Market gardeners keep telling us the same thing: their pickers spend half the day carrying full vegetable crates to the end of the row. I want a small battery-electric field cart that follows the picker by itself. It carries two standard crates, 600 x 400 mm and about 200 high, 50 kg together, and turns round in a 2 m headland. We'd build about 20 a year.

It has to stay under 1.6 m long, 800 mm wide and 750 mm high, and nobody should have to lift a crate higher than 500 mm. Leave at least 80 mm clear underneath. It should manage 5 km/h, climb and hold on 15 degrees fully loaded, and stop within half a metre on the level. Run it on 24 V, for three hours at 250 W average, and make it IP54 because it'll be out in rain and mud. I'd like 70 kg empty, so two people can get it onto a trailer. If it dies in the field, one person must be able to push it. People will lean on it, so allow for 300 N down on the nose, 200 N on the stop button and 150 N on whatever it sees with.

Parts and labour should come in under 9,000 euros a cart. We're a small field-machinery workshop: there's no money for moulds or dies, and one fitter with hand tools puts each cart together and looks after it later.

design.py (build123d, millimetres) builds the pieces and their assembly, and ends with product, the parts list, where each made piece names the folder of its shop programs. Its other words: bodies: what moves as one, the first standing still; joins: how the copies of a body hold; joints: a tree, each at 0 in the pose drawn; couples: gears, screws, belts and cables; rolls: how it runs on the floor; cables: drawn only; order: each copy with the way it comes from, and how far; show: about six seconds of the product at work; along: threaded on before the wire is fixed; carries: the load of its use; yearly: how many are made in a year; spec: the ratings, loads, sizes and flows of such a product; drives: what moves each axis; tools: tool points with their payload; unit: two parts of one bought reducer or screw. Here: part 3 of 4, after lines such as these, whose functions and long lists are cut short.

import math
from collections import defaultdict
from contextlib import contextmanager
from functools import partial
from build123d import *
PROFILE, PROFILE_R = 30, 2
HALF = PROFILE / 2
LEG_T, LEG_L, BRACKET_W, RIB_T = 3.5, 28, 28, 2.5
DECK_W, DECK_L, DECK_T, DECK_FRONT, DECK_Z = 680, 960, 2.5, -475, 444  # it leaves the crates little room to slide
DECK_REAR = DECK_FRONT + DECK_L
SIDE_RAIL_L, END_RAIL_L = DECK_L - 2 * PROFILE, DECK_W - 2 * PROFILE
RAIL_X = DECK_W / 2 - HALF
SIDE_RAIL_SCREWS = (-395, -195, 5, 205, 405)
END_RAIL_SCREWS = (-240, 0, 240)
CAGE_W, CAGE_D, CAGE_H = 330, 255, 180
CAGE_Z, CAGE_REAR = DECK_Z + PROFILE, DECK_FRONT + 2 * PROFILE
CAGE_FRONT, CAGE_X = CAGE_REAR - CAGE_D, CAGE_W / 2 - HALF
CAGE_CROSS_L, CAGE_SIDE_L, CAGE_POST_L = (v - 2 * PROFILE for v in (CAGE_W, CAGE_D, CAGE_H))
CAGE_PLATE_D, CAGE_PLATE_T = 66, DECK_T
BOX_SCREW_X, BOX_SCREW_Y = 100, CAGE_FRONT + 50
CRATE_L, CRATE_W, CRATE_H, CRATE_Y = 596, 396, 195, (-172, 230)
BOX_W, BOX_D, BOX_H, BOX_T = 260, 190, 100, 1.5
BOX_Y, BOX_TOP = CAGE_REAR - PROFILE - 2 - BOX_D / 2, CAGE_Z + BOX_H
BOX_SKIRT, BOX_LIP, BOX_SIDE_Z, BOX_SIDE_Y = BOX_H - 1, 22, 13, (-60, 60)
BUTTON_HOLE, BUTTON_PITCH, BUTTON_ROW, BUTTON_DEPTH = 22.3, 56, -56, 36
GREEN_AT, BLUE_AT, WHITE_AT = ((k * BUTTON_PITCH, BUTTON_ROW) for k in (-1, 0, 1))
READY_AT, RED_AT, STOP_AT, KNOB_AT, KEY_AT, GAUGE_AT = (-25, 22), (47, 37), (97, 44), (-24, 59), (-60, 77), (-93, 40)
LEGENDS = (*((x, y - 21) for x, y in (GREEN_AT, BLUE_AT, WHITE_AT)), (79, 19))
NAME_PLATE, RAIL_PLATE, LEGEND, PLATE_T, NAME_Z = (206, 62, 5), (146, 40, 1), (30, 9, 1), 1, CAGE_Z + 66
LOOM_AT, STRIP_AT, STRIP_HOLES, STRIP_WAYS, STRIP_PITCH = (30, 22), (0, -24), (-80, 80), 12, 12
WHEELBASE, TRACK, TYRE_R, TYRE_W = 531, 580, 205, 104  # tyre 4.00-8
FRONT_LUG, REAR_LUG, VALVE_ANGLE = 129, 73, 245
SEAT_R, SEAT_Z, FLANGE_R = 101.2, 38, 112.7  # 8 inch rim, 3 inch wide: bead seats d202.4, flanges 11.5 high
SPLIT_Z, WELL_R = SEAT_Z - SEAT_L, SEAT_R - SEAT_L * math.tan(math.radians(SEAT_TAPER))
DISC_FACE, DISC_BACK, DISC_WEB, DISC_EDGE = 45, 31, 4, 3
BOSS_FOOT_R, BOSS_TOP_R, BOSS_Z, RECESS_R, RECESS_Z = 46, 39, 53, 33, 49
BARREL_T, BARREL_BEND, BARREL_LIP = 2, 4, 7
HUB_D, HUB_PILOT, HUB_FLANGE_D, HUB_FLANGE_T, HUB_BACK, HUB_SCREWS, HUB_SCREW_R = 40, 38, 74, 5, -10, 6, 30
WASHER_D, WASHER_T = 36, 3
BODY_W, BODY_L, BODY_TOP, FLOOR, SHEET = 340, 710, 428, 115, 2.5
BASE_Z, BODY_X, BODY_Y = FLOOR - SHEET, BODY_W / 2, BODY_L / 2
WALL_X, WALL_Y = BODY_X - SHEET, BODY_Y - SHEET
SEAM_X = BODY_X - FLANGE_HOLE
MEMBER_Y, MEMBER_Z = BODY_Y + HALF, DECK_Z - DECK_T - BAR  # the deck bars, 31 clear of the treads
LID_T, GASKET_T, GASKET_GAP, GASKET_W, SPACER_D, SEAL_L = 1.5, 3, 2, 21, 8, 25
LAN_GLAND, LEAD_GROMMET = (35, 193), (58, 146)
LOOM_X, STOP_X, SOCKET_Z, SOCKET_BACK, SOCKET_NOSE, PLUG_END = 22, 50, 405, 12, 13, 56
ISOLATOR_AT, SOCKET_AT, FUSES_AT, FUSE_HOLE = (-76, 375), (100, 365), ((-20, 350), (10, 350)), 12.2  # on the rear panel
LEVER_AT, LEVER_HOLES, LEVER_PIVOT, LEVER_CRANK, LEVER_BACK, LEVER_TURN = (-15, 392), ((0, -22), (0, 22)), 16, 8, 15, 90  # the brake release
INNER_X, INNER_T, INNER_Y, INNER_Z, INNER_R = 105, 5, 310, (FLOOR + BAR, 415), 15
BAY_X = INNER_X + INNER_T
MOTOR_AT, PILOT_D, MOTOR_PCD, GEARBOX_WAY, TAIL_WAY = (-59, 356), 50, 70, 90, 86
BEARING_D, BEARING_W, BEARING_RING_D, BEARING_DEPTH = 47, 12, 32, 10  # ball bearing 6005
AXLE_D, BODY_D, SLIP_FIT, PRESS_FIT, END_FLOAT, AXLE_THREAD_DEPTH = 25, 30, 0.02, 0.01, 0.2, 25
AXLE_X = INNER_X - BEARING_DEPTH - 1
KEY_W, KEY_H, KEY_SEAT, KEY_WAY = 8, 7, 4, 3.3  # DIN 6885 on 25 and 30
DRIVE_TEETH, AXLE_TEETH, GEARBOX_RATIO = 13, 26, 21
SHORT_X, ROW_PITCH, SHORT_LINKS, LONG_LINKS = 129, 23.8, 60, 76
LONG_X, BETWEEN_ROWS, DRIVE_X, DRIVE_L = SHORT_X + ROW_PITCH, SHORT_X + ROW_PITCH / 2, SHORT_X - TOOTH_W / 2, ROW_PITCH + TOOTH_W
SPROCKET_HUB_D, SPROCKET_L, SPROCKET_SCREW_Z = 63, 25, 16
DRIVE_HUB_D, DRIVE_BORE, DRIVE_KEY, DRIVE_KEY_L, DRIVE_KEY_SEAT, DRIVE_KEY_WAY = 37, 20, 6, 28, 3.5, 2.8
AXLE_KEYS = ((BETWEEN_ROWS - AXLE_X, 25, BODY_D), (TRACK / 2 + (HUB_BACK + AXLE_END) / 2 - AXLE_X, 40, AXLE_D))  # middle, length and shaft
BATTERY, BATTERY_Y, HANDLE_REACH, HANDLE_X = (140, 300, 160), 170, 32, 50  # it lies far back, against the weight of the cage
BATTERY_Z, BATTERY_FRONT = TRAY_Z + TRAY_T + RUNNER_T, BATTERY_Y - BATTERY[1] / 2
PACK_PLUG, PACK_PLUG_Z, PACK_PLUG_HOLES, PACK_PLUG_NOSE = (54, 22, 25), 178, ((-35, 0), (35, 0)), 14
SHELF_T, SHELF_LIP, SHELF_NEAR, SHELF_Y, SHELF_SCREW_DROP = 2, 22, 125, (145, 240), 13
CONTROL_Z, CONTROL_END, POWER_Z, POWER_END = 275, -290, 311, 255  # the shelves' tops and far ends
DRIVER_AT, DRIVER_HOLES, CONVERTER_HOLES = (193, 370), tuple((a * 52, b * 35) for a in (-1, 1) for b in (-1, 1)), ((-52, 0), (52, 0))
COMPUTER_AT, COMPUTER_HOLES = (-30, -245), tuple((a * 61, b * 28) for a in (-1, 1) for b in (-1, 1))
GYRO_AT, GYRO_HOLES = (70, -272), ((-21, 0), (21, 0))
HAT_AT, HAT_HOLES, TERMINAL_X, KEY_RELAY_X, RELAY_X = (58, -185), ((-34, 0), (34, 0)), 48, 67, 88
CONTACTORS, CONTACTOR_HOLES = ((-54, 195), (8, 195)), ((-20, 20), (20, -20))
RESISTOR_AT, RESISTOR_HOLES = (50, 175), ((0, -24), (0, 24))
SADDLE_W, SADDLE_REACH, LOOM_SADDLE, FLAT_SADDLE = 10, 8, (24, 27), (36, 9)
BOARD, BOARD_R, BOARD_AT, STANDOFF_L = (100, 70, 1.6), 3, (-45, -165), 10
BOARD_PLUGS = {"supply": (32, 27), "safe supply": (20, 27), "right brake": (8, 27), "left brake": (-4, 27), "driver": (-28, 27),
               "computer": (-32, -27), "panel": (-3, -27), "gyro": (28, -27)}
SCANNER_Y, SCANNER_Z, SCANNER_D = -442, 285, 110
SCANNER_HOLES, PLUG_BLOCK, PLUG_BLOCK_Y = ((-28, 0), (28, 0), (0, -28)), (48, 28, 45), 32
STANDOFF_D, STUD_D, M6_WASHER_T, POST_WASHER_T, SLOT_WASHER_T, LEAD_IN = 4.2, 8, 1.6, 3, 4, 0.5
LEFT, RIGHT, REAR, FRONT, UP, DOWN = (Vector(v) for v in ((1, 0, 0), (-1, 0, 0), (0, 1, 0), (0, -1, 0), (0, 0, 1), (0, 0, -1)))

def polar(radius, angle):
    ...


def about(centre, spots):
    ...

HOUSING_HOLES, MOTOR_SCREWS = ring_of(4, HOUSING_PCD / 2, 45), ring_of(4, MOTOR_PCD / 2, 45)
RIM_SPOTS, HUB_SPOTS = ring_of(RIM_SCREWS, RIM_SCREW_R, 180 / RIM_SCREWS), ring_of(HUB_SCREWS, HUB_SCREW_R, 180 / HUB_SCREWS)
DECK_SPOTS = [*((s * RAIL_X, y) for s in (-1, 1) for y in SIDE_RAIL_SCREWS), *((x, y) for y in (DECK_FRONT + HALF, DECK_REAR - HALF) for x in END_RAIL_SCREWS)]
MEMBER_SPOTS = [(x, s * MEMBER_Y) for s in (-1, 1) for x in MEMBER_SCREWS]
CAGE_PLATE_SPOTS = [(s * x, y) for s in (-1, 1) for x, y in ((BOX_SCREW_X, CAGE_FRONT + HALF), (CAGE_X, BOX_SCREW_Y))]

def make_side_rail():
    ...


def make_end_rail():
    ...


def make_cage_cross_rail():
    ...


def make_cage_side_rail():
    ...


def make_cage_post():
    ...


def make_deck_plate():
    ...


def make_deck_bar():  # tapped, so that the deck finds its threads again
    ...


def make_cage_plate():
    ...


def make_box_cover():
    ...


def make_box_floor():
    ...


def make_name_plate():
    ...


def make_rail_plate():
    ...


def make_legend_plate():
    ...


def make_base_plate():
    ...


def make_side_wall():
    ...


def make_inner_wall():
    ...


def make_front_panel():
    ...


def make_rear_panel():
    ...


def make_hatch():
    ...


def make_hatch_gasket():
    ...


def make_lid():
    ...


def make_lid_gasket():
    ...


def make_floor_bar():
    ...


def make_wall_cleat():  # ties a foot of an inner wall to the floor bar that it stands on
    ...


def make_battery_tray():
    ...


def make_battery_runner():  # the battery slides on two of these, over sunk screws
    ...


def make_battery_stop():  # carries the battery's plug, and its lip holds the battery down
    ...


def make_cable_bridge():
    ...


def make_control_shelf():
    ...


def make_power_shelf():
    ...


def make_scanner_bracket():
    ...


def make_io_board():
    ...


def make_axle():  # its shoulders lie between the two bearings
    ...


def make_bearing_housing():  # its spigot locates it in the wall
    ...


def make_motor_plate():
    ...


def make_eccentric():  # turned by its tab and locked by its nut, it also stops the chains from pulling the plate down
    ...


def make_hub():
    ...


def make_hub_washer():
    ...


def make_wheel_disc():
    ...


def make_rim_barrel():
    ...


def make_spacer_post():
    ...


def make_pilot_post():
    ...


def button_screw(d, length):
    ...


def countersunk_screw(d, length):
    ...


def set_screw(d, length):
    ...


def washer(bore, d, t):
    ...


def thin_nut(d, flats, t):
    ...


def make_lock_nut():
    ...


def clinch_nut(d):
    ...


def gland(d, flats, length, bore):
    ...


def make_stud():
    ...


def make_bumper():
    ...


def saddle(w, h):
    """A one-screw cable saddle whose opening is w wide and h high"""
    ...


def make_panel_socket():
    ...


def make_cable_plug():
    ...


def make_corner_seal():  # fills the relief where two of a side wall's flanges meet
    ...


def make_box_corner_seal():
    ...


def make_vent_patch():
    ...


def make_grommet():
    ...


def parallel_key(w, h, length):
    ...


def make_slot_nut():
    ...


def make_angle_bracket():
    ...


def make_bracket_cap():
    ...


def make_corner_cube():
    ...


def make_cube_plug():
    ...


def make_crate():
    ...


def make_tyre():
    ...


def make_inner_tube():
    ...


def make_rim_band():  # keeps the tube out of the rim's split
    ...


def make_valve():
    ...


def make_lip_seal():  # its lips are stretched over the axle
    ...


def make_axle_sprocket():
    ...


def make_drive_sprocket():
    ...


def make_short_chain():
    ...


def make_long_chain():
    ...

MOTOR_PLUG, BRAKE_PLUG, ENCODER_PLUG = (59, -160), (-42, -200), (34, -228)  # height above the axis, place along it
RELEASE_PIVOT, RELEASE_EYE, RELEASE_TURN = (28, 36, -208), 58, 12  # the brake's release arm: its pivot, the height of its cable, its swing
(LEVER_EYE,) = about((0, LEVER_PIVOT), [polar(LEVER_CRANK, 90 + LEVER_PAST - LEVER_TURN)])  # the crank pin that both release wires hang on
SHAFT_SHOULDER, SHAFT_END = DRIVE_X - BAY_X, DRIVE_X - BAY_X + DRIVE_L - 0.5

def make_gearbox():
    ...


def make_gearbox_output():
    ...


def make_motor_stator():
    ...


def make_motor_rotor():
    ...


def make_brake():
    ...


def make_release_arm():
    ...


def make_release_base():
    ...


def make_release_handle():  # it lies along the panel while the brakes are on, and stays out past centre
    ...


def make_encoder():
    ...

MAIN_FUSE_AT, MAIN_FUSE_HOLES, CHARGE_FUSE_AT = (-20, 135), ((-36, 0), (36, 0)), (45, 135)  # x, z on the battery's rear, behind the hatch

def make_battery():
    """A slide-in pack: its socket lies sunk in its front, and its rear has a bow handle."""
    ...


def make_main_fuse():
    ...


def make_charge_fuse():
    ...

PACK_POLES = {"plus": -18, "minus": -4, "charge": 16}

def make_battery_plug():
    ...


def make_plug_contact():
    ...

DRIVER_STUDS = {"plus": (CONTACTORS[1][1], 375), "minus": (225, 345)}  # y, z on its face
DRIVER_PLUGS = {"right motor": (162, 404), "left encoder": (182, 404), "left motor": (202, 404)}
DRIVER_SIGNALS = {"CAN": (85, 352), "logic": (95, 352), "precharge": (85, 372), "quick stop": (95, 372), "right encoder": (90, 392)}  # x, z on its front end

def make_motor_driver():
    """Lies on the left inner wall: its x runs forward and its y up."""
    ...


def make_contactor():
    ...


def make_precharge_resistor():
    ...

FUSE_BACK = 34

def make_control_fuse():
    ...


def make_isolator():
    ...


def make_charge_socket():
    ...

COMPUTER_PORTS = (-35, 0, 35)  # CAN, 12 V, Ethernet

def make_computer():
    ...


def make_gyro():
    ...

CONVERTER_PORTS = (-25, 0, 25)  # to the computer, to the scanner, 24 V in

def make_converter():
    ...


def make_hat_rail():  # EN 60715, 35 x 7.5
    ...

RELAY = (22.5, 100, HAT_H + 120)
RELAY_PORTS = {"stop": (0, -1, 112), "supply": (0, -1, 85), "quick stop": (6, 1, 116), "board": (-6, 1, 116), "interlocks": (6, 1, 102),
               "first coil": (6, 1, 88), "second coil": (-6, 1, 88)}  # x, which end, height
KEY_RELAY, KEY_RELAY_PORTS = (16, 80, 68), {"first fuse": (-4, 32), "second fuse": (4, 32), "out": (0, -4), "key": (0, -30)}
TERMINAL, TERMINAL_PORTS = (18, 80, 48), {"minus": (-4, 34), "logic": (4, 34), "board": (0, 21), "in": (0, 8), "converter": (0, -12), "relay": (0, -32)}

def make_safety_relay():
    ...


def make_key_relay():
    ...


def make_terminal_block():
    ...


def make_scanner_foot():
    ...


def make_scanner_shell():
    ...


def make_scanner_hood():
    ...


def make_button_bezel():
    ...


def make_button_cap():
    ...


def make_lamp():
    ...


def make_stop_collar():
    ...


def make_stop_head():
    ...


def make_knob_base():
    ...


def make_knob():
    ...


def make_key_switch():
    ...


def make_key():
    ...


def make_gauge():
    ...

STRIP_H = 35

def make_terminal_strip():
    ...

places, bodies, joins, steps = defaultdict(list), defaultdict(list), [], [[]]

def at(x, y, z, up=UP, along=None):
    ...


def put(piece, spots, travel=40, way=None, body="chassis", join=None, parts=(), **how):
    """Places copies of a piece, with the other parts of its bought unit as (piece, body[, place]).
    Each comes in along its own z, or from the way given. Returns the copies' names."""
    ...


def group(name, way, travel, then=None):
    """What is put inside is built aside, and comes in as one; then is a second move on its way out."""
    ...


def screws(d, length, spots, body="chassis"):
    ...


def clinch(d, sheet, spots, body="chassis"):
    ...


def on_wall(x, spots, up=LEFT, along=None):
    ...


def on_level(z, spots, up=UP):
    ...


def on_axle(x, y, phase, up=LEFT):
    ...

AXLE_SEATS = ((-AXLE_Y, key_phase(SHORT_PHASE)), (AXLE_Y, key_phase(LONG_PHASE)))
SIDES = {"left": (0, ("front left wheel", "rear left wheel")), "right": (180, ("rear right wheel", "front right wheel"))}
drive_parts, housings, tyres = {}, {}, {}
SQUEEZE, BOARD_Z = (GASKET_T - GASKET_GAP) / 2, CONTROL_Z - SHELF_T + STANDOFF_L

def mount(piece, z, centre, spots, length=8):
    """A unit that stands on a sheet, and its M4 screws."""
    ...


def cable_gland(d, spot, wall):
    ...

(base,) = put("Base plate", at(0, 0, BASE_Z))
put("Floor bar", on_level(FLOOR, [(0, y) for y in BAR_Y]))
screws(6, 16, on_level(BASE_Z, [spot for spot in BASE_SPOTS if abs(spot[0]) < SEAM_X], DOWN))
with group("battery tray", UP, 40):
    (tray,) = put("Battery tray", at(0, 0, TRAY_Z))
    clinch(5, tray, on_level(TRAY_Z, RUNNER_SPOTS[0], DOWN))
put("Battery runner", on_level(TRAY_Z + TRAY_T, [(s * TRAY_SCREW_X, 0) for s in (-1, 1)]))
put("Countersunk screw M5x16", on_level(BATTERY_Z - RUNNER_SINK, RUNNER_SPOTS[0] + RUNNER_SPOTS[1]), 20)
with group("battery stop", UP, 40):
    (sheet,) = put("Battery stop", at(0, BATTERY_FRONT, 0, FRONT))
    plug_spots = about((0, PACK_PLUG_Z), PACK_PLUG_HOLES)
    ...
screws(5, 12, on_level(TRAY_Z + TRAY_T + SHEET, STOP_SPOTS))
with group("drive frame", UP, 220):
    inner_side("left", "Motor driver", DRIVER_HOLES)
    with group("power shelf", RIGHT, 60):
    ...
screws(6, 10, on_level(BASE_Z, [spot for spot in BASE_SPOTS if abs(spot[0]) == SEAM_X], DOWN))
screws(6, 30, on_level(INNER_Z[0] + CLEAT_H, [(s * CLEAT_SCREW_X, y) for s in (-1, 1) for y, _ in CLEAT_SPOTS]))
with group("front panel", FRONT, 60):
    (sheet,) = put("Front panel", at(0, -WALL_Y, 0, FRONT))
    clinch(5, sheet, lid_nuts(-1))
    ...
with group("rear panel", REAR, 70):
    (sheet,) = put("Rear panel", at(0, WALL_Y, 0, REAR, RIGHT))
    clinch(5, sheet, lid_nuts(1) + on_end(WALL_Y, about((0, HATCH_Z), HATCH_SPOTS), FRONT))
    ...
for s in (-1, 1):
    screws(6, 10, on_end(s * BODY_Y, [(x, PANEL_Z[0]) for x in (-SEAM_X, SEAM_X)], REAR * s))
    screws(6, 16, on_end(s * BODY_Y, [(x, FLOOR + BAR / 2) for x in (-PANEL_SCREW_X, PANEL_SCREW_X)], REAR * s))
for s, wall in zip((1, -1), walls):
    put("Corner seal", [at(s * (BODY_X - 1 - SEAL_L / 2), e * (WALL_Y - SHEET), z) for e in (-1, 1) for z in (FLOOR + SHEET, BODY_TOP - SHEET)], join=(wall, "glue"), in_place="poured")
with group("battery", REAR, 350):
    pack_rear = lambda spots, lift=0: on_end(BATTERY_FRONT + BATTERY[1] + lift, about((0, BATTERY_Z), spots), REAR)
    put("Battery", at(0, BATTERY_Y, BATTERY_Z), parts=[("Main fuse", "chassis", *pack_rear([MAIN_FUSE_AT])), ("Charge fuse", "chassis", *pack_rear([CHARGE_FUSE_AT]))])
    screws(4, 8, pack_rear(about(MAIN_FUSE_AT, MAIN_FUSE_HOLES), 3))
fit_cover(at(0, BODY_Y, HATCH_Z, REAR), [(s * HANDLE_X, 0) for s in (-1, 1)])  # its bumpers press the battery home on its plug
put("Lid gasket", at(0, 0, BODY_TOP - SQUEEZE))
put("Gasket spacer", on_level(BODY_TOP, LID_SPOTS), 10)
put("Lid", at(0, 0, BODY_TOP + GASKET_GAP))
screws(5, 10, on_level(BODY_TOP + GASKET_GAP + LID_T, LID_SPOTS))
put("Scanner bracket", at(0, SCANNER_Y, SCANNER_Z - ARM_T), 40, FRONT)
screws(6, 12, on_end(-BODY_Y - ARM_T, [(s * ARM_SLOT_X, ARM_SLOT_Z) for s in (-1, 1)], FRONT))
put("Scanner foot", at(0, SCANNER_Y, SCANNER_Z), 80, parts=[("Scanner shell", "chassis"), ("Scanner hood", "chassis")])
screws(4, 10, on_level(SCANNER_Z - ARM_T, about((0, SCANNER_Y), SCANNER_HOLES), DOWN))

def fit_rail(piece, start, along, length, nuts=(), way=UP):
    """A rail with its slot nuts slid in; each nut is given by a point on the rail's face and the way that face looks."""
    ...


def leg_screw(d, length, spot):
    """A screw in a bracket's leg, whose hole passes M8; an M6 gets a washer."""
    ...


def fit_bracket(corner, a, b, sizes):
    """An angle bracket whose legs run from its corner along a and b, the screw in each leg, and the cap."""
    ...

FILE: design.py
def fit_cube(corner, ways, source):
    a, b, c = ways if ways[0].cross(ways[1]).dot(ways[2]) > 0 else ways[::-1]
    middle = Vector(corner) + (a + b + c) * HALF
    (cube,) = put("Corner cube", at(*corner, c, a), 35, source)
    screws(8, 20, [at(*(middle + way * (LEG_T - HALF)), way) for way in ways])
    put("Cube plug", [at(*(middle + way * HALF), way) for way in ways], 10, join=(cube, "press"))


IN_SLOT, LEG_IN_SLOT, IN_CORE, IN_TAP = (6, 10), (6, 12), (8, 20), (6, 16)
RIM_Z, STEP_Y, INSIDE_X = DECK_Z + HALF, CAGE_REAR - HALF, END_RAIL_L / 2
CAGE_LOW, CAGE_HIGH, CAGE_MID = CAGE_Z + PROFILE, CAGE_Z + CAGE_H - PROFILE, CAGE_Z + HALF
CAGE_BACK, CAGE_NOSE = CAGE_REAR - PROFILE, CAGE_FRONT + PROFILE
for e in (-1, 1):
    caps = [fit_bracket((s * SEAM_X, e * BODY_Y, MEMBER_Z), REAR * e, DOWN, (None, IN_TAP)) for s in (-1, 1)]
    put("Deck bar", at(0, e * MEMBER_Y, MEMBER_Z))
    for s in (-1, 1):
        leg_screw(*IN_TAP, at(s * SEAM_X, e * MEMBER_Y, MEMBER_Z - LEG_T, DOWN))
    for cap in caps:
        cap()
with group("deck", UP, 60):
    (deck,) = put("Deck plate", at(0, 0, DECK_Z - DECK_T))
    for s in (-1, 1):
        fit_rail("Side rail", (s * RAIL_X, DECK_FRONT + PROFILE, RIM_Z), REAR, SIDE_RAIL_L,
                 [*(((s * RAIL_X, y, DECK_Z), DOWN) for y in SIDE_RAIL_SCREWS), ((s * RAIL_X, STEP_Y, CAGE_Z), UP)])
    for y, extra in ((DECK_REAR - HALF, []), (DECK_FRONT + HALF, [((s * CAGE_X, DECK_FRONT, RIM_Z), FRONT) for s in (-1, 1)])):
        fit_rail("End rail", (-INSIDE_X, y, RIM_Z), LEFT, END_RAIL_L, [*(((x, y, DECK_Z), DOWN) for x in END_RAIL_SCREWS), *extra])
    screws(*IN_SLOT, on_level(DECK_Z - DECK_T, DECK_SPOTS, DOWN))
    for s in (-1, 1):
        fit_bracket((s * INSIDE_X, DECK_FRONT + PROFILE, RIM_Z), LEFT * s, FRONT, (IN_CORE, IN_CORE))()
        fit_bracket((s * INSIDE_X, DECK_REAR - PROFILE, RIM_Z), LEFT * s, REAR, (IN_CORE, IN_CORE))()
    fit_rail("End rail", (-INSIDE_X, STEP_Y, CAGE_MID), LEFT, END_RAIL_L, [((s * (CAGE_X + PROFILE), STEP_Y, CAGE_LOW), UP) for s in (-1, 1)])
    for s in (-1, 1):
        x = s * CAGE_X
        fit_bracket((s * INSIDE_X, STEP_Y, CAGE_Z), UP, LEFT * s, (IN_CORE, LEG_IN_SLOT))()
        fit_rail("Cage side rail", (x, CAGE_NOSE, CAGE_MID), REAR, CAGE_SIDE_L,
                 [((x, CAGE_BACK - HALF, CAGE_LOW), UP), ((x, DECK_FRONT - HALF, CAGE_Z), DOWN), ((x, BOX_SCREW_Y, CAGE_Z), DOWN)])
        fit_bracket((x, DECK_FRONT, CAGE_Z), FRONT, DOWN, (LEG_IN_SLOT, LEG_IN_SLOT))()
        fit_rail("Cage post", (x, STEP_Y, CAGE_LOW), UP, CAGE_POST_L, [((x + s * HALF, STEP_Y, CAGE_LOW + HALF), LEFT * s), ((x, CAGE_BACK, CAGE_LOW + HALF), FRONT)])
        fit_bracket((x + s * HALF, STEP_Y, CAGE_LOW), LEFT * s, UP, (LEG_IN_SLOT, LEG_IN_SLOT))()
        fit_bracket((x, CAGE_BACK, CAGE_LOW), FRONT, UP, (LEG_IN_SLOT, LEG_IN_SLOT))()
    (nose_rail,) = fit_rail("Cage cross rail", (-CAGE_CROSS_L / 2, CAGE_FRONT + HALF, CAGE_MID), LEFT, CAGE_CROSS_L,
                            [((s * BOX_SCREW_X, CAGE_FRONT + HALF, CAGE_Z), DOWN) for s in (-1, 1)])
    fit_rail("Cage cross rail", (-CAGE_CROSS_L / 2, STEP_Y, CAGE_HIGH + HALF), LEFT, CAGE_CROSS_L)
    for s in (-1, 1):
        x = s * CAGE_X
        fit_rail("Cage post", (x, CAGE_FRONT + HALF, CAGE_LOW), UP, CAGE_POST_L)
        fit_cube((x - s * HALF, CAGE_NOSE, CAGE_LOW), (LEFT * s, FRONT, DOWN), FRONT)
        fit_rail("Cage side rail", (x, CAGE_NOSE, CAGE_HIGH + HALF), REAR, CAGE_SIDE_L)
        fit_cube((x - s * HALF, CAGE_BACK, CAGE_HIGH), (LEFT * s, REAR, UP), UP)
        fit_bracket((x, CAGE_NOSE, CAGE_HIGH), FRONT, UP, (IN_CORE, IN_CORE))()
    put("Cage plate", at(0, CAGE_FRONT, CAGE_Z - CAGE_PLATE_T), 20, DOWN)
    screws(*IN_SLOT, on_level(CAGE_Z - CAGE_PLATE_T, CAGE_PLATE_SPOTS, DOWN))
    put("Rail plate", at(0, CAGE_FRONT, CAGE_Z + RAIL_PLATE[1] / 2 - 2, FRONT), 10, join=(nose_rail, "glue"))

    on_lid = lambda *spots: on_level(BOX_TOP, about((0, BOX_Y), spots))
    with group("control box", UP, 230):
        (sheet,) = put("Box floor", at(0, BOX_Y, CAGE_Z))
        clinch(5, sheet, on_level(CAGE_Z + BOX_T, [(s * BOX_SCREW_X, BOX_SCREW_Y) for s in (-1, 1)]))
        clinch(4, sheet, on_level(CAGE_Z, [(x, BOX_Y + STRIP_AT[1]) for x in STRIP_HOLES], DOWN))
        side_spots = [(BOX_Y + y, CAGE_Z + BOX_SIDE_Z) for y in BOX_SIDE_Y]
        for s in (-1, 1):
            clinch(4, sheet, on_wall(s * (BOX_W / 2 - 2 * BOX_T), side_spots, RIGHT * s))
        mount("Terminal strip", CAGE_Z + BOX_T, (0, BOX_Y + STRIP_AT[1]), [(x, 0) for x in STRIP_HOLES])
        for d, (x, y) in ((16, LOOM_AT), (12, STOP_AT)):
            cable_gland(d, at(x, BOX_Y + y, CAGE_Z, DOWN), BOX_T)
        with group("box cover", UP, 60):
            (cover,) = put("Box cover", at(0, BOX_Y, BOX_TOP - BOX_T))
            corners = [Pos(a * (BOX_W / 2 - 2 * BOX_T), BOX_Y + b * (BOX_D / 2 - 2 * BOX_T), BOX_TOP - 2 * BOX_T) * Rot(0, 0, 90 * k) for k, (a, b) in enumerate(((1, 1), (-1, 1), (-1, -1), (1, -1)))]
            put("Box corner seal", corners, join=(cover, "glue"), in_place="poured")
            put("Green button", on_lid(GREEN_AT), parts=[("Green cap", "chassis")])
            put("Blue button", on_lid(BLUE_AT), parts=[("Blue cap", "chassis")])
            put("White lamp", on_lid(WHITE_AT, READY_AT))
            put("Red lamp", on_lid(RED_AT))
            put("Stop button", on_lid(STOP_AT), parts=[("Stop head", "chassis")])
            put("Speed selector", on_lid(KNOB_AT), parts=[("Selector knob", "chassis")])
            key_switch = put("Key switch", on_lid(KEY_AT), parts=[("Switch key", "key")])
            put("Battery gauge", on_lid(GAUGE_AT), join=(cover, "snap"))
            put("Ring nut M22", [spot * at(0, 0, -BOX_T, DOWN) for spot in on_lid(GREEN_AT, BLUE_AT, WHITE_AT, READY_AT, RED_AT, STOP_AT, KEY_AT)])
            put("Selector nut", on_lid(KNOB_AT)[0] * at(0, 0, -BOX_T, DOWN))
            put("Legend plate", on_lid(*LEGENDS), 10, join=(cover, "glue"))
            put("Name plate", at(0, BOX_Y - BOX_D / 2, NAME_Z, FRONT), 10, join=(cover, "glue"))
        for s in (-1, 1):
            screws(4, 8, on_wall(s * BOX_W / 2, side_spots, LEFT * s))
    screws(5, 8, on_level(CAGE_Z - CAGE_PLATE_T, [(s * BOX_SCREW_X, BOX_SCREW_Y) for s in (-1, 1)], DOWN))
screws(*IN_TAP, on_level(DECK_Z, MEMBER_SPOTS))
for name, spot in sockets.items():  # with these two plugs and the eight screws undone, the deck lifts off
    put(f"{name} plug", spot, 15)

# Wheels: the lugs of the front pair point the other way from those of the rear pair
for side, (turn, wheels) in SIDES.items():
    station = Rot(0, 0, turn)
    for (y, phase), wheel in zip(AXLE_SEATS, wheels):
        hub = on_axle(TRACK / 2, y, phase)
        lug_angle, tread_way = (FRONT_LUG, RIGHT) if wheel.startswith("front") else (REAR_LUG, LEFT)
        tread = station.inverse() * at(*(station * hub).position, tread_way, Vector(0, *polar(1, lug_angle)))
        on_hub = lambda z, spots, up=UP: [hub * spot for spot in on_level(z, spots, up)]
        put("Hub key", on_axle(AXLE_X, y, phase) * at(AXLE_D / 2 - KEY_SEAT, 0, AXLE_KEYS[1][0], LEFT, UP), 10, body=wheel)
        with group(wheel, LEFT, 130):
            (barrel,) = put("Rim barrel", hub * at(0, 0, SPLIT_Z, DOWN), body=wheel)
            clinch(5, barrel, on_hub(SPLIT_Z - BARREL_T, RIM_SPOTS, DOWN), wheel)
            tyres[wheel] = put("Tyre", tread, 110, LEFT, body=wheel, join=(barrel, "press"), parts=[("Inner tube", wheel, hub), ("Rim band", wheel, hub)])[0]  # seated by 1.5 bar of air
            put("Valve", hub, 20, -Plane(hub).x_dir, body=wheel)
            put("Wheel disc", hub, body=wheel)
            screws(5, 25, on_hub(DISC_FACE, RIM_SPOTS), wheel)
            put("Hub", hub, 100, RIGHT, body=wheel)
            screws(6, 16, on_hub(DISC_BACK - HUB_FLANGE_T, HUB_SPOTS, DOWN), wheel)
        put("Hub washer", on_hub(RECESS_Z, [(0, 0)]), 10, body=wheel)
        screws(10, 25, on_hub(RECESS_Z + WASHER_T, [(0, 0)]), wheel)
station = Location()

put("Crate", on_level(DECK_Z, [(0, y) for y in CRATE_Y]), 220, join=(deck, "rests"))


def copies(piece, shape):
    return [place * shape for place in places[piece]]


if __name__ == "__main__":
    assembly = Compound(children=[
        *copies("Base plate", make_base_plate()),  # Base plate
        *copies("Side wall", make_side_wall()),  # Side wall
        *copies("Inner wall", make_inner_wall()),  # Inner wall
        *copies("Front panel", make_front_panel()),  # Front panel
        *copies("Rear panel", make_rear_panel()),  # Rear panel
        *copies("Hatch", make_hatch()),  # Hatch
        *copies("Hatch gasket", make_hatch_gasket()),  # Hatch gasket
        *copies("Lid", make_lid()),  # Lid
        *copies("Lid gasket", make_lid_gasket()),  # Lid gasket
        *copies("Floor bar", make_floor_bar()),  # Floor bar
        *copies("Wall cleat", make_wall_cleat()),  # Wall cleat
        *copies("Spacer post", make_spacer_post()),  # Spacer post
        *copies("Pilot post", make_pilot_post()),  # Pilot post
        *copies("Battery tray", make_battery_tray()),  # Battery tray
        *copies("Battery runner", make_battery_runner()),  # Battery runner
        *copies("Battery stop", make_battery_stop()),  # Battery stop
        *copies("Control shelf", make_control_shelf()),  # Control shelf
        *copies("Power shelf", make_power_shelf()),  # Power shelf
        *copies("Cable bridge", make_cable_bridge()),  # Cable bridge
        *copies("Scanner bracket", make_scanner_bracket()),  # Scanner bracket
        *copies("IO board", make_io_board()),  # IO board
        *copies("Axle", make_axle()),  # Axle
        *copies("Bearing housing", make_bearing_housing()),  # Bearing housing
        *copies("Motor plate", make_motor_plate()),  # Motor plate
        *copies("Eccentric", make_eccentric()),  # Eccentric
        *copies("Hub", make_hub()),  # Hub
        *copies("Hub washer", make_hub_washer()),  # Hub washer
        *copies("Wheel disc", make_wheel_disc()),  # Wheel disc
        *copies("Rim barrel", make_rim_barrel()),  # Rim barrel
        *copies("Deck plate", make_deck_plate()),  # Deck plate
        *copies("Deck bar", make_deck_bar()),  # Deck bar
        *copies("Side rail", make_side_rail()),  # Side rail
        *copies("End rail", make_end_rail()),  # End rail
        *copies("Cage cross rail", make_cage_cross_rail()),  # Cage cross rail
        *copies("Cage side rail", make_cage_side_rail()),  # Cage side rail
        *copies("Cage post", make_cage_post()),  # Cage post
        *copies("Cage plate", make_cage_plate()),  # Cage plate
        *copies("Box cover", make_box_cover()),  # Box cover
        *copies("Box floor", make_box_floor()),  # Box floor
        *copies("Name plate", make_name_plate()),  # Name plate
        *copies("Rail plate", make_rail_plate()),  # Rail plate
        *copies("Legend plate", make_legend_plate()),  # Legend plate
        *copies("Tyre", make_tyre()),  # Tyre
        *copies("Inner tube", make_inner_tube()),  # Inner tube
        *copies("Rim band", make_rim_band()),  # Rim band
        *copies("Valve", make_valve()),  # Valve
        *copies("Bearing inner ring", washer(AXLE_D, BEARING_RING_D, BEARING_W)),  # Bearing inner ring
        *copies("Bearing outer ring", washer(BEARING_RING_D + 0.6, BEARING_D, BEARING_W)),  # Bearing outer ring
        *copies("Lip seal", make_lip_seal()),  # Lip seal
        *copies("Axle sprocket", make_axle_sprocket()),  # Axle sprocket
        *copies("Drive sprocket", make_drive_sprocket()),  # Drive sprocket
        *copies("Short chain", make_short_chain()),  # Short chain
        *copies("Long chain", make_long_chain()),  # Long chain
        *copies("Gearbox", make_gearbox()),  # Gearbox
        *copies("Gearbox output", make_gearbox_output()),  # Gearbox output
        *copies("Motor stator", make_motor_stator()),  # Motor stator
        *copies("Motor rotor", make_motor_rotor()),  # Motor rotor
        *copies("Brake", make_brake()),  # Brake
        *copies("Release arm", make_release_arm()),  # Release arm
        *copies("Encoder", make_encoder()),  # Encoder
        *copies("Release lever base", make_release_base()),  # Release lever base
        *copies("Release lever", make_release_handle()),  # Release lever
        *copies("Drive key", parallel_key(DRIVE_KEY, DRIVE_KEY, DRIVE_KEY_L)),  # Drive key
        *copies("Sprocket key", parallel_key(KEY_W, KEY_H, AXLE_KEYS[0][1])),  # Sprocket key
        *copies("Hub key", parallel_key(KEY_W, KEY_H, AXLE_KEYS[1][1])),  # Hub key
        *copies("Battery", make_battery()),  # Battery
        *copies("Main fuse", make_main_fuse()),  # Main fuse
        *copies("Charge fuse", make_charge_fuse()),  # Charge fuse
        *copies("Battery plug", make_battery_plug()),  # Battery plug
        *copies("Plug contact", make_plug_contact()),  # Plug contact
        *copies("Motor driver", make_motor_driver()),  # Motor driver
        *copies("Contactor", make_contactor()),  # Contactor
        *copies("Precharge resistor", make_precharge_resistor()),  # Precharge resistor
        *copies("Control fuse", make_control_fuse()),  # Control fuse
        *copies("Isolator", make_isolator()),  # Isolator
        *copies("Charge socket", make_charge_socket()),  # Charge socket
        *copies("Computer", make_computer()),  # Computer
        *copies("Gyro", make_gyro()),  # Gyro
        *copies("Converter", make_converter()),  # Converter
        *copies("Top-hat rail", make_hat_rail()),  # Top-hat rail
        *copies("Safety relay", make_safety_relay()),  # Safety relay
        *copies("Key relay", make_key_relay()),  # Key relay
        *copies("Terminal block", make_terminal_block()),  # Terminal block
        *copies("Scanner foot", make_scanner_foot()),  # Scanner foot
        *copies("Scanner shell", make_scanner_shell()),  # Scanner shell
        *copies("Scanner hood", make_scanner_hood()),  # Scanner hood
        *copies("Green button", make_button_bezel()),  # Green button
        *copies("Green cap", make_button_cap()),  # Green cap
        *copies("Blue button", make_button_bezel()),  # Blue button
        *copies("Blue cap", make_button_cap()),  # Blue cap
        *copies("White lamp", make_lamp()),  # White lamp
        *copies("Red lamp", make_lamp()),  # Red lamp
        *copies("Stop button", make_stop_collar()),  # Stop button
        *copies("Stop head", make_stop_head()),  # Stop head
        *copies("Speed selector", make_knob_base()),  # Speed selector
        *copies("Selector knob", make_knob()),  # Selector knob
        *copies("Key switch", make_key_switch()),  # Key switch
        *copies("Switch key", make_key()),  # Switch key
        *copies("Battery gauge", make_gauge()),  # Battery gauge
        *copies("Terminal strip", make_terminal_strip()),  # Terminal strip
        *copies("Ring nut M22", thin_nut(22, 26, 5)),  # Ring nut M22
        *copies("Selector nut", thin_nut(10, 16, 5)),  # Selector nut
        *copies("Fuse holder nut", thin_nut(12, 18, 6)),  # Fuse holder nut
        *copies("Gland M12", gland(12, 15, 22, 7)),  # Gland M12
        *copies("Gland M16", gland(16, 19, 25, 10)),  # Gland M16
        *copies("Gland nut M12", thin_nut(12, 17, 5)),  # Gland nut M12
        *copies("Gland nut M16", thin_nut(16, 22, 5)),  # Gland nut M16
        *copies("Stop socket", make_panel_socket()),  # Stop socket
        *copies("Loom socket", make_panel_socket()),  # Loom socket
        *copies("Stop plug", make_cable_plug()),  # Stop plug
        *copies("Loom plug", make_cable_plug()),  # Loom plug
        *copies("Corner seal", make_corner_seal()),  # Corner seal
        *copies("Box corner seal", make_box_corner_seal()),  # Box corner seal
        *copies("Grommet", make_grommet()),  # Grommet
        *copies("Vent patch", make_vent_patch()),  # Vent patch
        *copies("Loom saddle", saddle(*LOOM_SADDLE)),  # Loom saddle
        *copies("Flat saddle", saddle(*FLAT_SADDLE)),  # Flat saddle
        *copies("Bumper", make_bumper()),  # Bumper
        *copies("Angle bracket", make_angle_bracket()),  # Angle bracket
        *copies("Bracket cap", make_bracket_cap()),  # Bracket cap
        *copies("Corner cube", make_corner_cube()),  # Corner cube
        *copies("Cube plug", make_cube_plug()),  # Cube plug
        *copies("Slot nut", make_slot_nut()),  # Slot nut
        *copies("Crate", make_crate()),  # Crate
        *copies("Slot washer", washer(8.4, 23, SLOT_WASHER_T)),  # Slot washer
        *copies("Post washer", washer(6.4, 17, POST_WASHER_T)),  # Post washer
        *copies("Washer M6", washer(6.4, 12, M6_WASHER_T)),  # Washer M6
        *copies("Gasket spacer", washer(5.3, SPACER_D, GASKET_GAP)),  # Gasket spacer
        *copies("Stud M8x25", make_stud()),  # Stud M8x25
        *copies("Lock nut M8", make_lock_nut()),  # Lock nut M8
        *copies("Standoff", washer(3, STANDOFF_D, STANDOFF_L)),  # Standoff
        *copies("Set screw M6x6", set_screw(6, 6)),  # Set screw M6x6
        *copies("Clinch nut M4", clinch_nut(4)),  # Clinch nut M4
        *copies("Clinch nut M5", clinch_nut(5)),  # Clinch nut M5
        *copies("Clinch nut M6", clinch_nut(6)),  # Clinch nut M6
        *copies("Screw M3x6", button_screw(3, 6)),  # Screw M3x6
        *copies("Screw M4x8", button_screw(4, 8)),  # Screw M4x8
        *copies("Screw M4x10", button_screw(4, 10)),  # Screw M4x10
        *copies("Screw M5x8", button_screw(5, 8)),  # Screw M5x8
        *copies("Screw M5x10", button_screw(5, 10)),  # Screw M5x10
        *copies("Screw M5x12", button_screw(5, 12)),  # Screw M5x12
        *copies("Screw M5x25", button_screw(5, 25)),  # Screw M5x25
        *copies("Screw M6x10", button_screw(6, 10)),  # Screw M6x10
        *copies("Screw M6x12", button_screw(6, 12)),  # Screw M6x12
        *copies("Screw M6x16", button_screw(6, 16)),  # Screw M6x16
        *copies("Screw M6x30", button_screw(6, 30)),  # Screw M6x30
        *copies("Screw M8x20", button_screw(8, 20)),  # Screw M8x20
        *copies("Screw M10x25", button_screw(10, 25)),  # Screw M10x25
        *copies("Countersunk screw M5x16", countersunk_screw(5, 16)),  # Countersunk screw M5x16
        *copies("Countersunk screw M6x16", countersunk_screw(6, 16)),  # Countersunk screw M6x16
    ])


# ================================================================== wiring
def cable(d, colour, *corners, ends=("chassis", "chassis")):
    """A cable along straight runs, with bends of a little over three diameters at the corners."""
    points = [Vector(c) for c in corners]
    ways = [(b - a).normalized() for a, b in zip(points, points[1:])]
    through = [(ends[0], points[0], ways[0])]
    for corner, before, after in zip(points[1:], ways, ways[1:]):
        back = 3.25 * d * math.tan(math.radians(before.get_angle(after)) / 2)
        through += [("chassis", corner - before * back, before), ("chassis", corner + after * back, after)]
    through.append((ends[1], points[-1], ways[-1]))
    return {"d": d, "finish": f"{colour} rubber", "through": [[body, [round(v, 2) for v in p], [round(v, 3) for v in way]] for body, p, way in through]}


def rise(spot, z):
    """From a terminal that looks up to the height z."""
    return [spot, (*spot[:2], z)]


def drop(spot, z):
    return rise(spot, z)[::-1]


def arch(d, colour, start, end, z, *over):
    """A cable that rises from one terminal, crosses at the height z and drops onto another."""
    return cable(d, colour, *rise(start, z), *((x, y, z) for x, y in over), *drop(end, z))


def port(centre, spot, z):
    return centre[0] + spot[0], centre[1] + spot[1], z


def on_motor(s, side, height, along):
    """A place on the left (s = 1) or the right gearmotor."""
    return s * (BAY_X + along), s * (MOTOR_AT[0] + side), MOTOR_AT[1] + height


# The loom runs through the saddles of the left wall in four columns and three rows
LOOM_COLUMNS, LOOM_ROWS = (81, 87, 93, 99), ((283, -107, 112), (277, -113, 262), (271, -119, 269))
FACE_X, SIGNAL_Y, DUCT_Y, BRIDGE_LANES = INNER_X - 38, DRIVER_AT[0] - 53, 12 - WALL_Y, {"left release": -15, "left motor": -8, "left encoder": -1.5, "right release": 3.5, "right motor": 11}


def loom_run(column, row, front_z, rear_z):
    x, (z, front, rear) = LOOM_COLUMNS[column], LOOM_ROWS[row]
    return [(x, front, front_z), (x, front, z), (x, rear, z), (x, rear, rear_z)]


def board(name):
    return port(BOARD_AT, BOARD_PLUGS[name], BOARD_Z + BOARD[2])


def relay(name):
    x, end, z = RELAY_PORTS[name]
    return RELAY_X + x, HAT_AT[1] + end * RELAY[1] / 2, CONTROL_Z + z


def key_relay(name):
    return port((KEY_RELAY_X, HAT_AT[1]), KEY_RELAY_PORTS[name], CONTROL_Z + KEY_RELAY[2])


def terminal(name):
    return port((TERMINAL_X, HAT_AT[1]), TERMINAL_PORTS[name], CONTROL_Z + TERMINAL[2])


def signal(name):
    x, z = DRIVER_SIGNALS[name]
    return x, SIGNAL_Y, z


def power_cables():
    plus, minus, charge = ([(x, BATTERY_FRONT - SHEET - PACK_PLUG[2], PACK_PLUG_Z), (x, y, PACK_PLUG_Z)] for x, y in zip(PACK_POLES.values(), (-68, -80, -62)))
    (k1, ky), (k2, _), (_, stud_z), (minus_y, minus_z) = *CONTACTORS, *DRIVER_STUDS.values()
    feed, out, stud_y, (fuse_1, fuse_z), (fuse_2, _) = ISOLATOR_AT[0] - 12, ISOLATOR_AT[0] + 12, WALL_Y - 39, *FUSES_AT
    tag_y, resistor = BODY_Y - FUSE_BACK + 8, [port(RESISTOR_AT, (0, v), POWER_Z + 20) for v in (-12, 12)]
    return [
        cable(8, "red", *plus, (feed, -68, 268), (feed, stud_y, 268), (feed, stud_y, stud_z - 4)),
        cable(8, "red", (out, WALL_Y - 44, stud_z), (k1 - 10, ky + 4, stud_z)),
        cable(8, "red", (k1 + 14, ky, stud_z), (k2 - 14, ky, stud_z)),
        cable(8, "red", (k2 + 14, ky, stud_z), (FACE_X, ky, stud_z)),
        cable(8, "black", *minus, (feed, -80, 279), (feed, 270, 279), (feed, 270, 334), (25, 278, 334), (25, minus_y, minus_z), (FACE_X, minus_y, minus_z)),
        cable(5, "black", *charge, (96, -62, 230), (96, -20, 265), (96, 280, 265), (SOCKET_AT[0], 280, SOCKET_AT[1] - 4), (SOCKET_AT[0], BODY_Y - 26, SOCKET_AT[1] - 4)),
        cable(3, "red", (out + 4, stud_y, stud_z), (fuse_1 - 12, stud_y, stud_z), (fuse_1, tag_y, stud_z - 6), (fuse_1, tag_y, fuse_z + 5)),
        cable(3, "red", (fuse_1 + 5, tag_y, fuse_z), (fuse_2 - 5, tag_y, fuse_z)),
        cable(3, "red", signal("precharge"), (85, 122, 372), (resistor[0][0], 122, 360), *drop(resistor[0], 350)),
        cable(3, "red", *rise(resistor[1], 350), (FACE_X + 5, ky, 355), (FACE_X + 5, ky, stud_z - 5)),
    ]


def drive_cables():
    lane, cables = BRIDGE_LANES, []
    for s, side in zip((1, -1), SIDES):
        plug, x, (y, z) = on_motor(s, 0, *MOTOR_PLUG), lane[f"{side} motor"], DRIVER_PLUGS[f"{side} motor"]
        cables.append(cable(8, "orange", plug, (x, *plug[1:]), (x, SHELF_NEAR + 5, plug[2]), (x, y, z), (FACE_X, y, z)))
        eye, x, z = on_motor(s, RELEASE_PIVOT[0], RELEASE_EYE, RELEASE_PIVOT[2] + 2), lane[f"{side} release"], LEVER_AT[1] - 3.5 * s
        cables.append(cable(5, "black", port((LEVER_AT[0], BODY_Y), LEVER_EYE, z), (LEVER_AT[0], BODY_Y + 5, z), (LEVER_AT[0], 290, z), (x, 235, eye[2]), (x, *eye[1:]), eye,
                            ends=("release lever", f"{side} release")))
    left, right, x, (y, z) = on_motor(1, 0, *ENCODER_PLUG), on_motor(-1, 0, *ENCODER_PLUG), lane["left encoder"], DRIVER_PLUGS["left encoder"]
    brakes, brake_x = [on_motor(s, 0, *BRAKE_PLUG) for s in (1, -1)], LOOM_COLUMNS[0]
    return cables + [
        cable(4, "grey", *rise(left, 404), (-90, -85, 404), (-45, -85, 404), (x, -85, 414), (x, SHELF_NEAR + 5, 414), (x, y, z), (FACE_X, y, z)),
        cable(4, "grey", *rise(right, 404), (90, 85, 404), (90, 120, 392), signal("right encoder")),
        cable(3, "black", *rise(brakes[0], 300), (-60, -100, 300), *drop(board("left brake"), 300)),
        cable(3, "black", *rise(brakes[1], 300), (brake_x, 50, LOOM_ROWS[0][0]), *loom_run(0, 0, 303, 0)[1::-1], (0, -107, 303), *drop(board("right brake"), 303)),
    ]


def control_cables():
    coils = [(x, y + 25, POWER_Z + 33) for x, y in CONTACTORS]
    fuses = [(x, BODY_Y - FUSE_BACK, z) for x, z in FUSES_AT]
    socket, lever, (minus_y, minus_z) = (SOCKET_AT[0], BODY_Y - 26, SOCKET_AT[1] + 6), (LEVER_AT[0] + 8, BODY_Y - LEVER_BACK, LEVER_AT[1]), DRIVER_STUDS["minus"]
    inlet, stop, supply = (STOP_X, SOCKET_BACK - BODY_Y, SOCKET_Z), relay("stop"), relay("supply")
    return [
        cable(3, "red", *rise(key_relay("first fuse"), 356), (63, -119, 356), *loom_run(1, 2, 335, 350), (fuses[1][0], 269, 350), fuses[1]),
        cable(3, "red", *rise(key_relay("second fuse"), 362), (71, -119, 362), *loom_run(2, 2, 345, 356), (fuses[0][0], 269, 356), fuses[0]),
        cable(3, "blue", *rise(terminal("minus"), 336), (44, -119, 336), *loom_run(0, 2, 320, minus_z), (FACE_X + 5, 250, minus_z), (FACE_X + 5, minus_y + 5, minus_z)),
        cable(3, "red", *rise(terminal("logic"), 345), (52, -107, 345), *loom_run(2, 0, 330, 352), signal("logic")),
        arch(3, "red", key_relay("out"), terminal("in"), 356),
        arch(4, "black", terminal("board"), board("supply"), 340),
        cable(3, "black", *rise(terminal("relay"), 345), (TERMINAL_X, -252, supply[2]), (supply[0], -252, supply[2]), supply),
        cable(6, "yellow", (STOP_X + 2, *inlet[1:]), (STOP_X + 2, -295, SOCKET_Z), (stop[0], -262, stop[2]), stop),
        cable(3, "yellow", (STOP_X - 4, *inlet[1:]), (STOP_X - 4, -280, SOCKET_Z), *drop(key_relay("key"), SOCKET_Z)),
        cable(3, "yellow", relay("quick stop"), *loom_run(3, 0, 391, 372), signal("quick stop")),
        cable(3, "yellow", relay("board"), (82, -120, 391), (20, -120, 391), *drop(board("safe supply"), 391)),
        cable(4, "black", relay("first coil"), *loom_run(2, 1, 363, 367), (coils[0][0], 262, 367), *drop(coils[0], 367)),
        cable(4, "black", relay("second coil"), *loom_run(1, 1, 363, 361), (coils[1][0], 262, 361), *drop(coils[1], 361)),
        cable(3, "yellow", relay("interlocks"), *loom_run(3, 1, 377, socket[2]), (socket[0] + 3, *socket[1:])),
        cable(3, "yellow", (socket[0] - 4, *socket[1:]), (socket[0] - 4, 284, socket[2]), (60, 284, lever[2]), (lever[0], 284, lever[2]), lever),
        cable(4, "purple", *rise(board("driver"), 310), (-40, -107, 310), *loom_run(1, 0, 310, 352), signal("CAN")),
    ]


def front_cables():
    can, dc, lan = (COMPUTER_AT[0] + x for x in COMPUTER_PORTS)
    to_computer, to_scanner, feed = ((30 - INNER_X, x - DRIVER_AT[0], DRIVER_AT[1] + 15) for x in CONVERTER_PORTS)
    port_y, port_z, plug_y, plug_z, blue = COMPUTER_AT[1] - 44, CONTROL_Z + 18, SCANNER_Y + PLUG_BLOCK_Y, SCANNER_Z - PLUG_BLOCK[2] - 12, "#3f86a8"
    return [
        cable(4, "purple", *rise(board("computer"), 330), (can, DUCT_Y, 330), (can, DUCT_Y, port_z), (can, port_y, port_z)),
        arch(3, "grey", port(GYRO_AT, (0, 0), CONTROL_Z + 20), board("gyro"), 325, (20, -255)),
        cable(4, "black", *rise(terminal("converter"), feed[2]), (-20, *feed[1:]), feed),
        cable(4, "black", to_computer, (dc, *to_computer[1:]), (dc, DUCT_Y, 350), (dc, DUCT_Y, port_z), (dc, port_y, port_z)),
        cable(5, blue, (-16, plug_y, plug_z), (-20, plug_y + 5, 205), (-36, plug_y + 10, 160), (-34, plug_y + 10, 122), (-14, plug_y + 10, 100), (16, plug_y + 10, 100),
              (38, plug_y + 10, 124), (40, plug_y + 10, 150), (LAN_GLAND[0], plug_y + 10, LAN_GLAND[1]), (LAN_GLAND[0], DUCT_Y + 16, LAN_GLAND[1]),
              (lan, DUCT_Y, 250), (lan, DUCT_Y, port_z), (lan, port_y, port_z)),
        cable(5, blue, (16, plug_y, plug_z), (16, plug_y, 214), (LEAD_GROMMET[0] - 2, -BODY_Y - 20, 204), (LEAD_GROMMET[0], -BODY_Y - 20, LEAD_GROMMET[1]),
              (LEAD_GROMMET[0], DUCT_Y + 10, LEAD_GROMMET[1]), (LEAD_GROMMET[0], DUCT_Y + 10, 345), (-10, DUCT_Y + 10, 345), (-10, *to_scanner[1:]), to_scanner),
        cable(7, "black", (LOOM_X, SOCKET_BACK - BODY_Y, SOCKET_Z), (LOOM_X, -280, SOCKET_Z), (board("panel")[0], -205, SOCKET_Z), (board("panel")[0], -205, 350), *drop(board("panel"), 320)),
    ]


def box_cables():
    strip_y, strip_z = BOX_Y + STRIP_AT[1], CAGE_Z + BOX_T + STRIP_H
    down = [cable(d, colour, (start, strip_y + 12, CAGE_Z + 31), (x, BOX_Y + y, CAGE_Z + 31), (x, BOX_Y + y, SOCKET_Z),
                  (plug, -BODY_Y - PLUG_END - 20, SOCKET_Z), (plug, -BODY_Y - PLUG_END, SOCKET_Z))
            for d, colour, start, (x, y), plug in ((7, "black", LOOM_AT[0], LOOM_AT, LOOM_X), (6, "yellow", 68, STOP_AT, STOP_X))]
    pair, wiper = (("red", 0, -2), ("black", 0, 2)), (("white", 2.5, 0),)
    ways = sorted([*((spot, pair) for spot in (GREEN_AT, BLUE_AT, WHITE_AT, READY_AT, RED_AT, KNOB_AT, KEY_AT, GAUGE_AT)), (KNOB_AT, wiper),
                   *((port(STOP_AT, (dx, 0), 0)[:2], pair) for dx in (-4, 4))])  # the stop button has a pair for each contact
    return down + [arch(2, colour, port((dx, BOX_Y + dy), spot, BOX_TOP - BUTTON_DEPTH), (STRIP_PITCH * (k + 0.5 - STRIP_WAYS / 2), strip_y + 2 * dy, strip_z),
                        strip_z + 14 + 2 * (dy if spot[1] < STRIP_AT[1] else -dy)) for k, (spot, leads) in enumerate(ways) for colour, dx, dy in leads]


# ================================================================== product
def made(folder, material, finish):
    return {"folder": folder, "material": material, "finish": finish}


def bought(name, finish, material, grams, **more):
    return {"bought": name, "finish": finish, "material": material, "grams": grams, **more}


def thread(male, d, pitch, start, end):
    return {"male": male, "d": d, "pitch": pitch, "from": start, "to": end}


def hinge(name, x, y, z, axis=(1, 0, 0), **more):
    return {"name": name, "type": "hinge", "on": "chassis", "moves": name, "at": [x, y, z], "axis": list(axis), **more}


ANODISED, GREY, WHEEL_GREY, BOX_GREY = "aluminium", "#85858b paint", "#989a9b paint", "#9aa2a8 paint"
GEARMOTOR = "brushless motor 24 V 500 W 3000 rpm with planetary gearbox 21:1, spring brake 1 N m with hand release, encoder 500 lines"
TYRE_SET, RELEASE_LEVER = "tractor tyre 4.00-8 with inner tube and rim band", "over-centre lever for two Bowden cables, sealed, with interlock contact"
PACK = "slide-in LiFePO4 battery pack 24 V 40 Ah, 100 A peak, with protection board (BMS), thermistor, own charge port, main fuse 100 A and charge fuse 15 A"
SCANNER, STOP_BUTTON = "outdoor laser scanner 270 deg, 12 V 4 W, Ethernet, IP67", "emergency stop button 22 mm, latching, two break contacts"
BLIND_MATE, SEALANT = "floating blind-mate battery plug 100 A with charge contacts, keyed", "non-setting seam sealant"
SOCKET_THREADS = [thread(True, 16, 1.5, (0, 0, 0), (0, 0, -SOCKET_BACK)), thread(False, 12, 1, (0, 0, SOCKET_NOSE), (0, 0, 5))]
PLUG_THREADS = [thread(True, 12, 1, (0, 0, SOCKET_NOSE), (0, 0, 5.5))]
BARREL = [thread(True, 22, 1, (0, 0, 0), (0, 0, -18))]
MOTOR_NM, MOTOR_RPM, GEARBOX_EFFICIENCY, PAYLOAD_KG = 1.6, 3000, 0.9, 50
DRIVE_NM = round(MOTOR_NM * GEARBOX_RATIO * GEARBOX_EFFICIENCY)
# At 42:1 in all it runs at 5.5 km/h, and each side pushes 290 N steadily and 585 N for a turn on the spot. The driver ramps at 3 m/s2 at most.
# Both brakes give 410 to 455 N at the tyres: more than the 330 N that pull the laden cart down 15 degrees, less than the 547 N that would tip it there with all the load in one crate, slid against its rail.
# The driver holds the braking force of both sides together to the same 455 N, in a quick stop too.
# Uphill the computer cuts the ramp by the slope that the accelerometer reads, to 0.5 m/s2 at 15 degrees. Down 15 degrees it holds the speed to 2.5 km/h.

product = {
    "name": "Follow-me field cart",
    "yearly": 20,
    "pieces": {
        "Base plate": made("base_plate", "aluminium 5052-H32", GREY),
        "Side wall": made("side_wall", "aluminium 5052-H32", GREY),
        "Inner wall": made("inner_wall", "aluminium 6061-T6", ANODISED),
        "Front panel": made("front_panel", "aluminium 5052-H32", GREY),
        "Rear panel": made("rear_panel", "aluminium 5052-H32", GREY),
        "Hatch": made("hatch", "aluminium 5052-H32", GREY),
        "Hatch gasket": made("hatch_gasket", "foam", "black rubber"),
        "Lid": made("lid", "aluminium 5052-H32", GREY),
        "Lid gasket": made("lid_gasket", "foam", "black rubber"),
        "Floor bar": made("floor_bar", "aluminium 6061-T6", ANODISED),
        "Wall cleat": made("wall_cleat", "aluminium 6061-T6", ANODISED),
        "Spacer post": made("spacer_post", "aluminium 6061-T6", ANODISED),
        "Pilot post": made("pilot_post", "aluminium 6061-T6", ANODISED),
        "Battery tray": made("battery_tray", "aluminium 5052-H32", ANODISED),
        "Battery runner": made("battery_runner", "HDPE", "white plastic"),
        "Battery stop": made("battery_stop", "aluminium 5052-H32", ANODISED),
        "Control shelf": made("control_shelf", "aluminium 5052-H32", ANODISED),
        "Power shelf": made("power_shelf", "aluminium 5052-H32", ANODISED),
        "Cable bridge": made("cable_bridge", "aluminium 5052-H32", ANODISED),
        "Scanner bracket": made("scanner_bracket", "aluminium 5052-H32", "black paint"),
        "IO board": made("io_board", "FR4", "green plastic"),
        "Axle": made("axle", "alloy steel 42CrMo4", "zinc steel"),
        "Bearing housing": made("bearing_housing", "aluminium 6061-T6", ANODISED),
        "Motor plate": made("motor_plate", "aluminium 6061-T6", ANODISED),
        "Eccentric": made("eccentric", "aluminium 6061-T6", ANODISED),
        "Hub": made("hub", "aluminium 7075-T6", ANODISED),
        "Hub washer": made("hub_washer", "steel C45", "zinc steel"),
        "Wheel disc": made("wheel_disc", "aluminium 6061-T6", WHEEL_GREY),
        "Rim barrel": made("rim_barrel", "aluminium 5052-H32", WHEEL_GREY),
        "Deck plate": made("deck_plate", "aluminium 5052-H32", ANODISED),
        "Deck bar": made("deck_bar", "aluminium 6061-T6", ANODISED),
        "Side rail": made("side_rail", "aluminium 6063-T6", ANODISED),
        "End rail": made("end_rail", "aluminium 6063-T6", ANODISED),
        "Cage cross rail": made("cage_cross_rail", "aluminium 6063-T6", ANODISED),
        "Cage side rail": made("cage_side_rail", "aluminium 6063-T6", ANODISED),
        "Cage post": made("cage_post", "aluminium 6063-T6", ANODISED),
        "Cage plate": made("cage_plate", "aluminium 5052-H32", ANODISED),
        "Box cover": made("box_cover", "aluminium 5052-H32", BOX_GREY),
        "Box floor": made("box_floor", "aluminium 5052-H32", BOX_GREY),
        "Name plate": made("name_plate", "acrylic", "white plastic"),
        "Rail plate": made("rail_plate", "acrylic", "white plastic"),
        "Legend plate": made("legend_plate", "acrylic", "white plastic"),
        "Tyre": bought(TYRE_SET, "black rubber", "rubber NR", 2300),
        "Inner tube": bought(TYRE_SET, "black rubber", "rubber NR", 300, threads=[thread(False, 8, 0.75, (SEAT_R, 0, 0), (SEAT_R + 8.5, 0, 0))]),
        "Rim band": bought(TYRE_SET, "black rubber", "rubber NR", 42),
        "Valve": bought("bent tyre valve stem 90 deg with cap", "black plastic", "brass C360", 20, threads=[thread(True, 8, 0.75, (SEAT_R - 4, 0, 0), (SEAT_R + 7, 0, 0))]),
        "Bearing inner ring": {"bought": "BEARING 6005"},
        "Bearing outer ring": {"bought": "BEARING 6005"},
        "Lip seal": bought("shaft seal 25 x 42 x 7 with dust lip", "black rubber", "rubber NBR", 11),
        "Axle sprocket": bought("sprocket 08B-1, 26 teeth, hardened, finished bore 30 H7 with keyway", "blackened steel", "steel C45", 745,
                                threads=[thread(False, 6, 1, (SPROCKET_HUB_D / 2, 0, SPROCKET_SCREW_Z), (BODY_D / 2 + KEY_WAY, 0, SPROCKET_SCREW_Z))]),
        "Drive sprocket": bought("sprocket for two single chains 08B-1, 13 teeth, hardened, finished bore 20 H7 with keyway", "blackened steel", "steel C45", 275,
                                 threads=[thread(False, 6, 1, (DRIVE_HUB_D / 2, 0, DRIVE_L / 2), (DRIVE_BORE / 2 + DRIVE_KEY_WAY, 0, DRIVE_L / 2))]),
        "Short chain": bought(f"roller chain 08B-1, {SHORT_LINKS} links", "blackened steel", "steel C45", 525),
        "Long chain": bought(f"roller chain 08B-1, {LONG_LINKS} links", "blackened steel", "steel C45", 665),
        "Gearbox": bought(GEARMOTOR, "steel", "steel C45", 1400, threads=[thread(False, 6, 1, (x, y, 0), (x, y, -14)) for x, y in MOTOR_SCREWS]),

        "Gearbox output": bought(GEARMOTOR, "steel", "alloy steel 42CrMo4", 700, threads=[thread(False, 8, 1.25, (0, 0, SHAFT_END), (0, 0, SHAFT_END - 19))]),
        "Motor stator": bought(GEARMOTOR, "black paint", "electrical steel M400-50A", 2000),
        "Motor rotor": bought(GEARMOTOR, "steel", "steel C45", 800),
        "Brake": bought(GEARMOTOR, "zinc steel", "steel C45", 430),
        "Release arm": bought(GEARMOTOR, "zinc steel", "steel C45", 12),
        "Encoder": bought(GEARMOTOR, "black plastic", "PC", 50),
        "Release lever base": bought(RELEASE_LEVER, "black plastic", "PA6-GF30", 45),
        "Release lever": bought(RELEASE_LEVER, "red paint", "aluminium A380", 30),
        "Drive key": bought("parallel key DIN 6885 A 6x6x28", "steel", "steel C45", 8),
        "Sprocket key": bought("parallel key DIN 6885 A 8x7x25", "steel", "steel C45", 10),
        "Hub key": bought("parallel key DIN 6885 A 8x7x40", "steel", "steel C45", 17),
        "Battery": bought(PACK, "#1f3f7a plastic", "ABS", 9000, threads=[thread(False, d, pitch, (x, BATTERY[1] / 2, z), (x, BATTERY[1] / 2 - depth, z)) for d, pitch, depth, spots in
                                                                        ((4, 0.7, 8, about(MAIN_FUSE_AT, MAIN_FUSE_HOLES)), (16, 1.5, 14, [CHARGE_FUSE_AT])) for x, z in spots]),
        "Main fuse": bought(PACK, "black plastic", "PBT-GF30 V0", 40),
        "Charge fuse": bought(PACK, "black plastic", "PBT-GF30 V0", 8, threads=[thread(True, 16, 1.5, (0, 0, 0), (0, 0, -12))]),
        "Battery plug": bought(BLIND_MATE, "black plastic", "PBT-GF30 V0", 50),
        "Plug contact": bought(BLIND_MATE, "copper", "copper", 18),
        "Motor driver": bought("two-channel brushless motor driver 24 V, 30 A steady and 60 A peak a channel, CAN, own logic supply, quick-stop input", "black paint", "aluminium 6061-T6", 400),
        "Contactor": bought("DC contactor 100 A with mirror contact, coil 24 V with suppressor", "black plastic", "PBT-GF30 V0", 180),
        "Precharge resistor": bought("metal-clad precharge resistor 47 ohm 25 W with series diode", "aluminium", "aluminium 6063-T6", 25),
        "Control fuse": bought("panel fuse holder IP67 with 5 x 20 fuse 3.15 A", "black plastic", "PBT-GF30 V0", 10, threads=[thread(True, 12, 1, (0, 0, 0), (0, 0, -14))]),
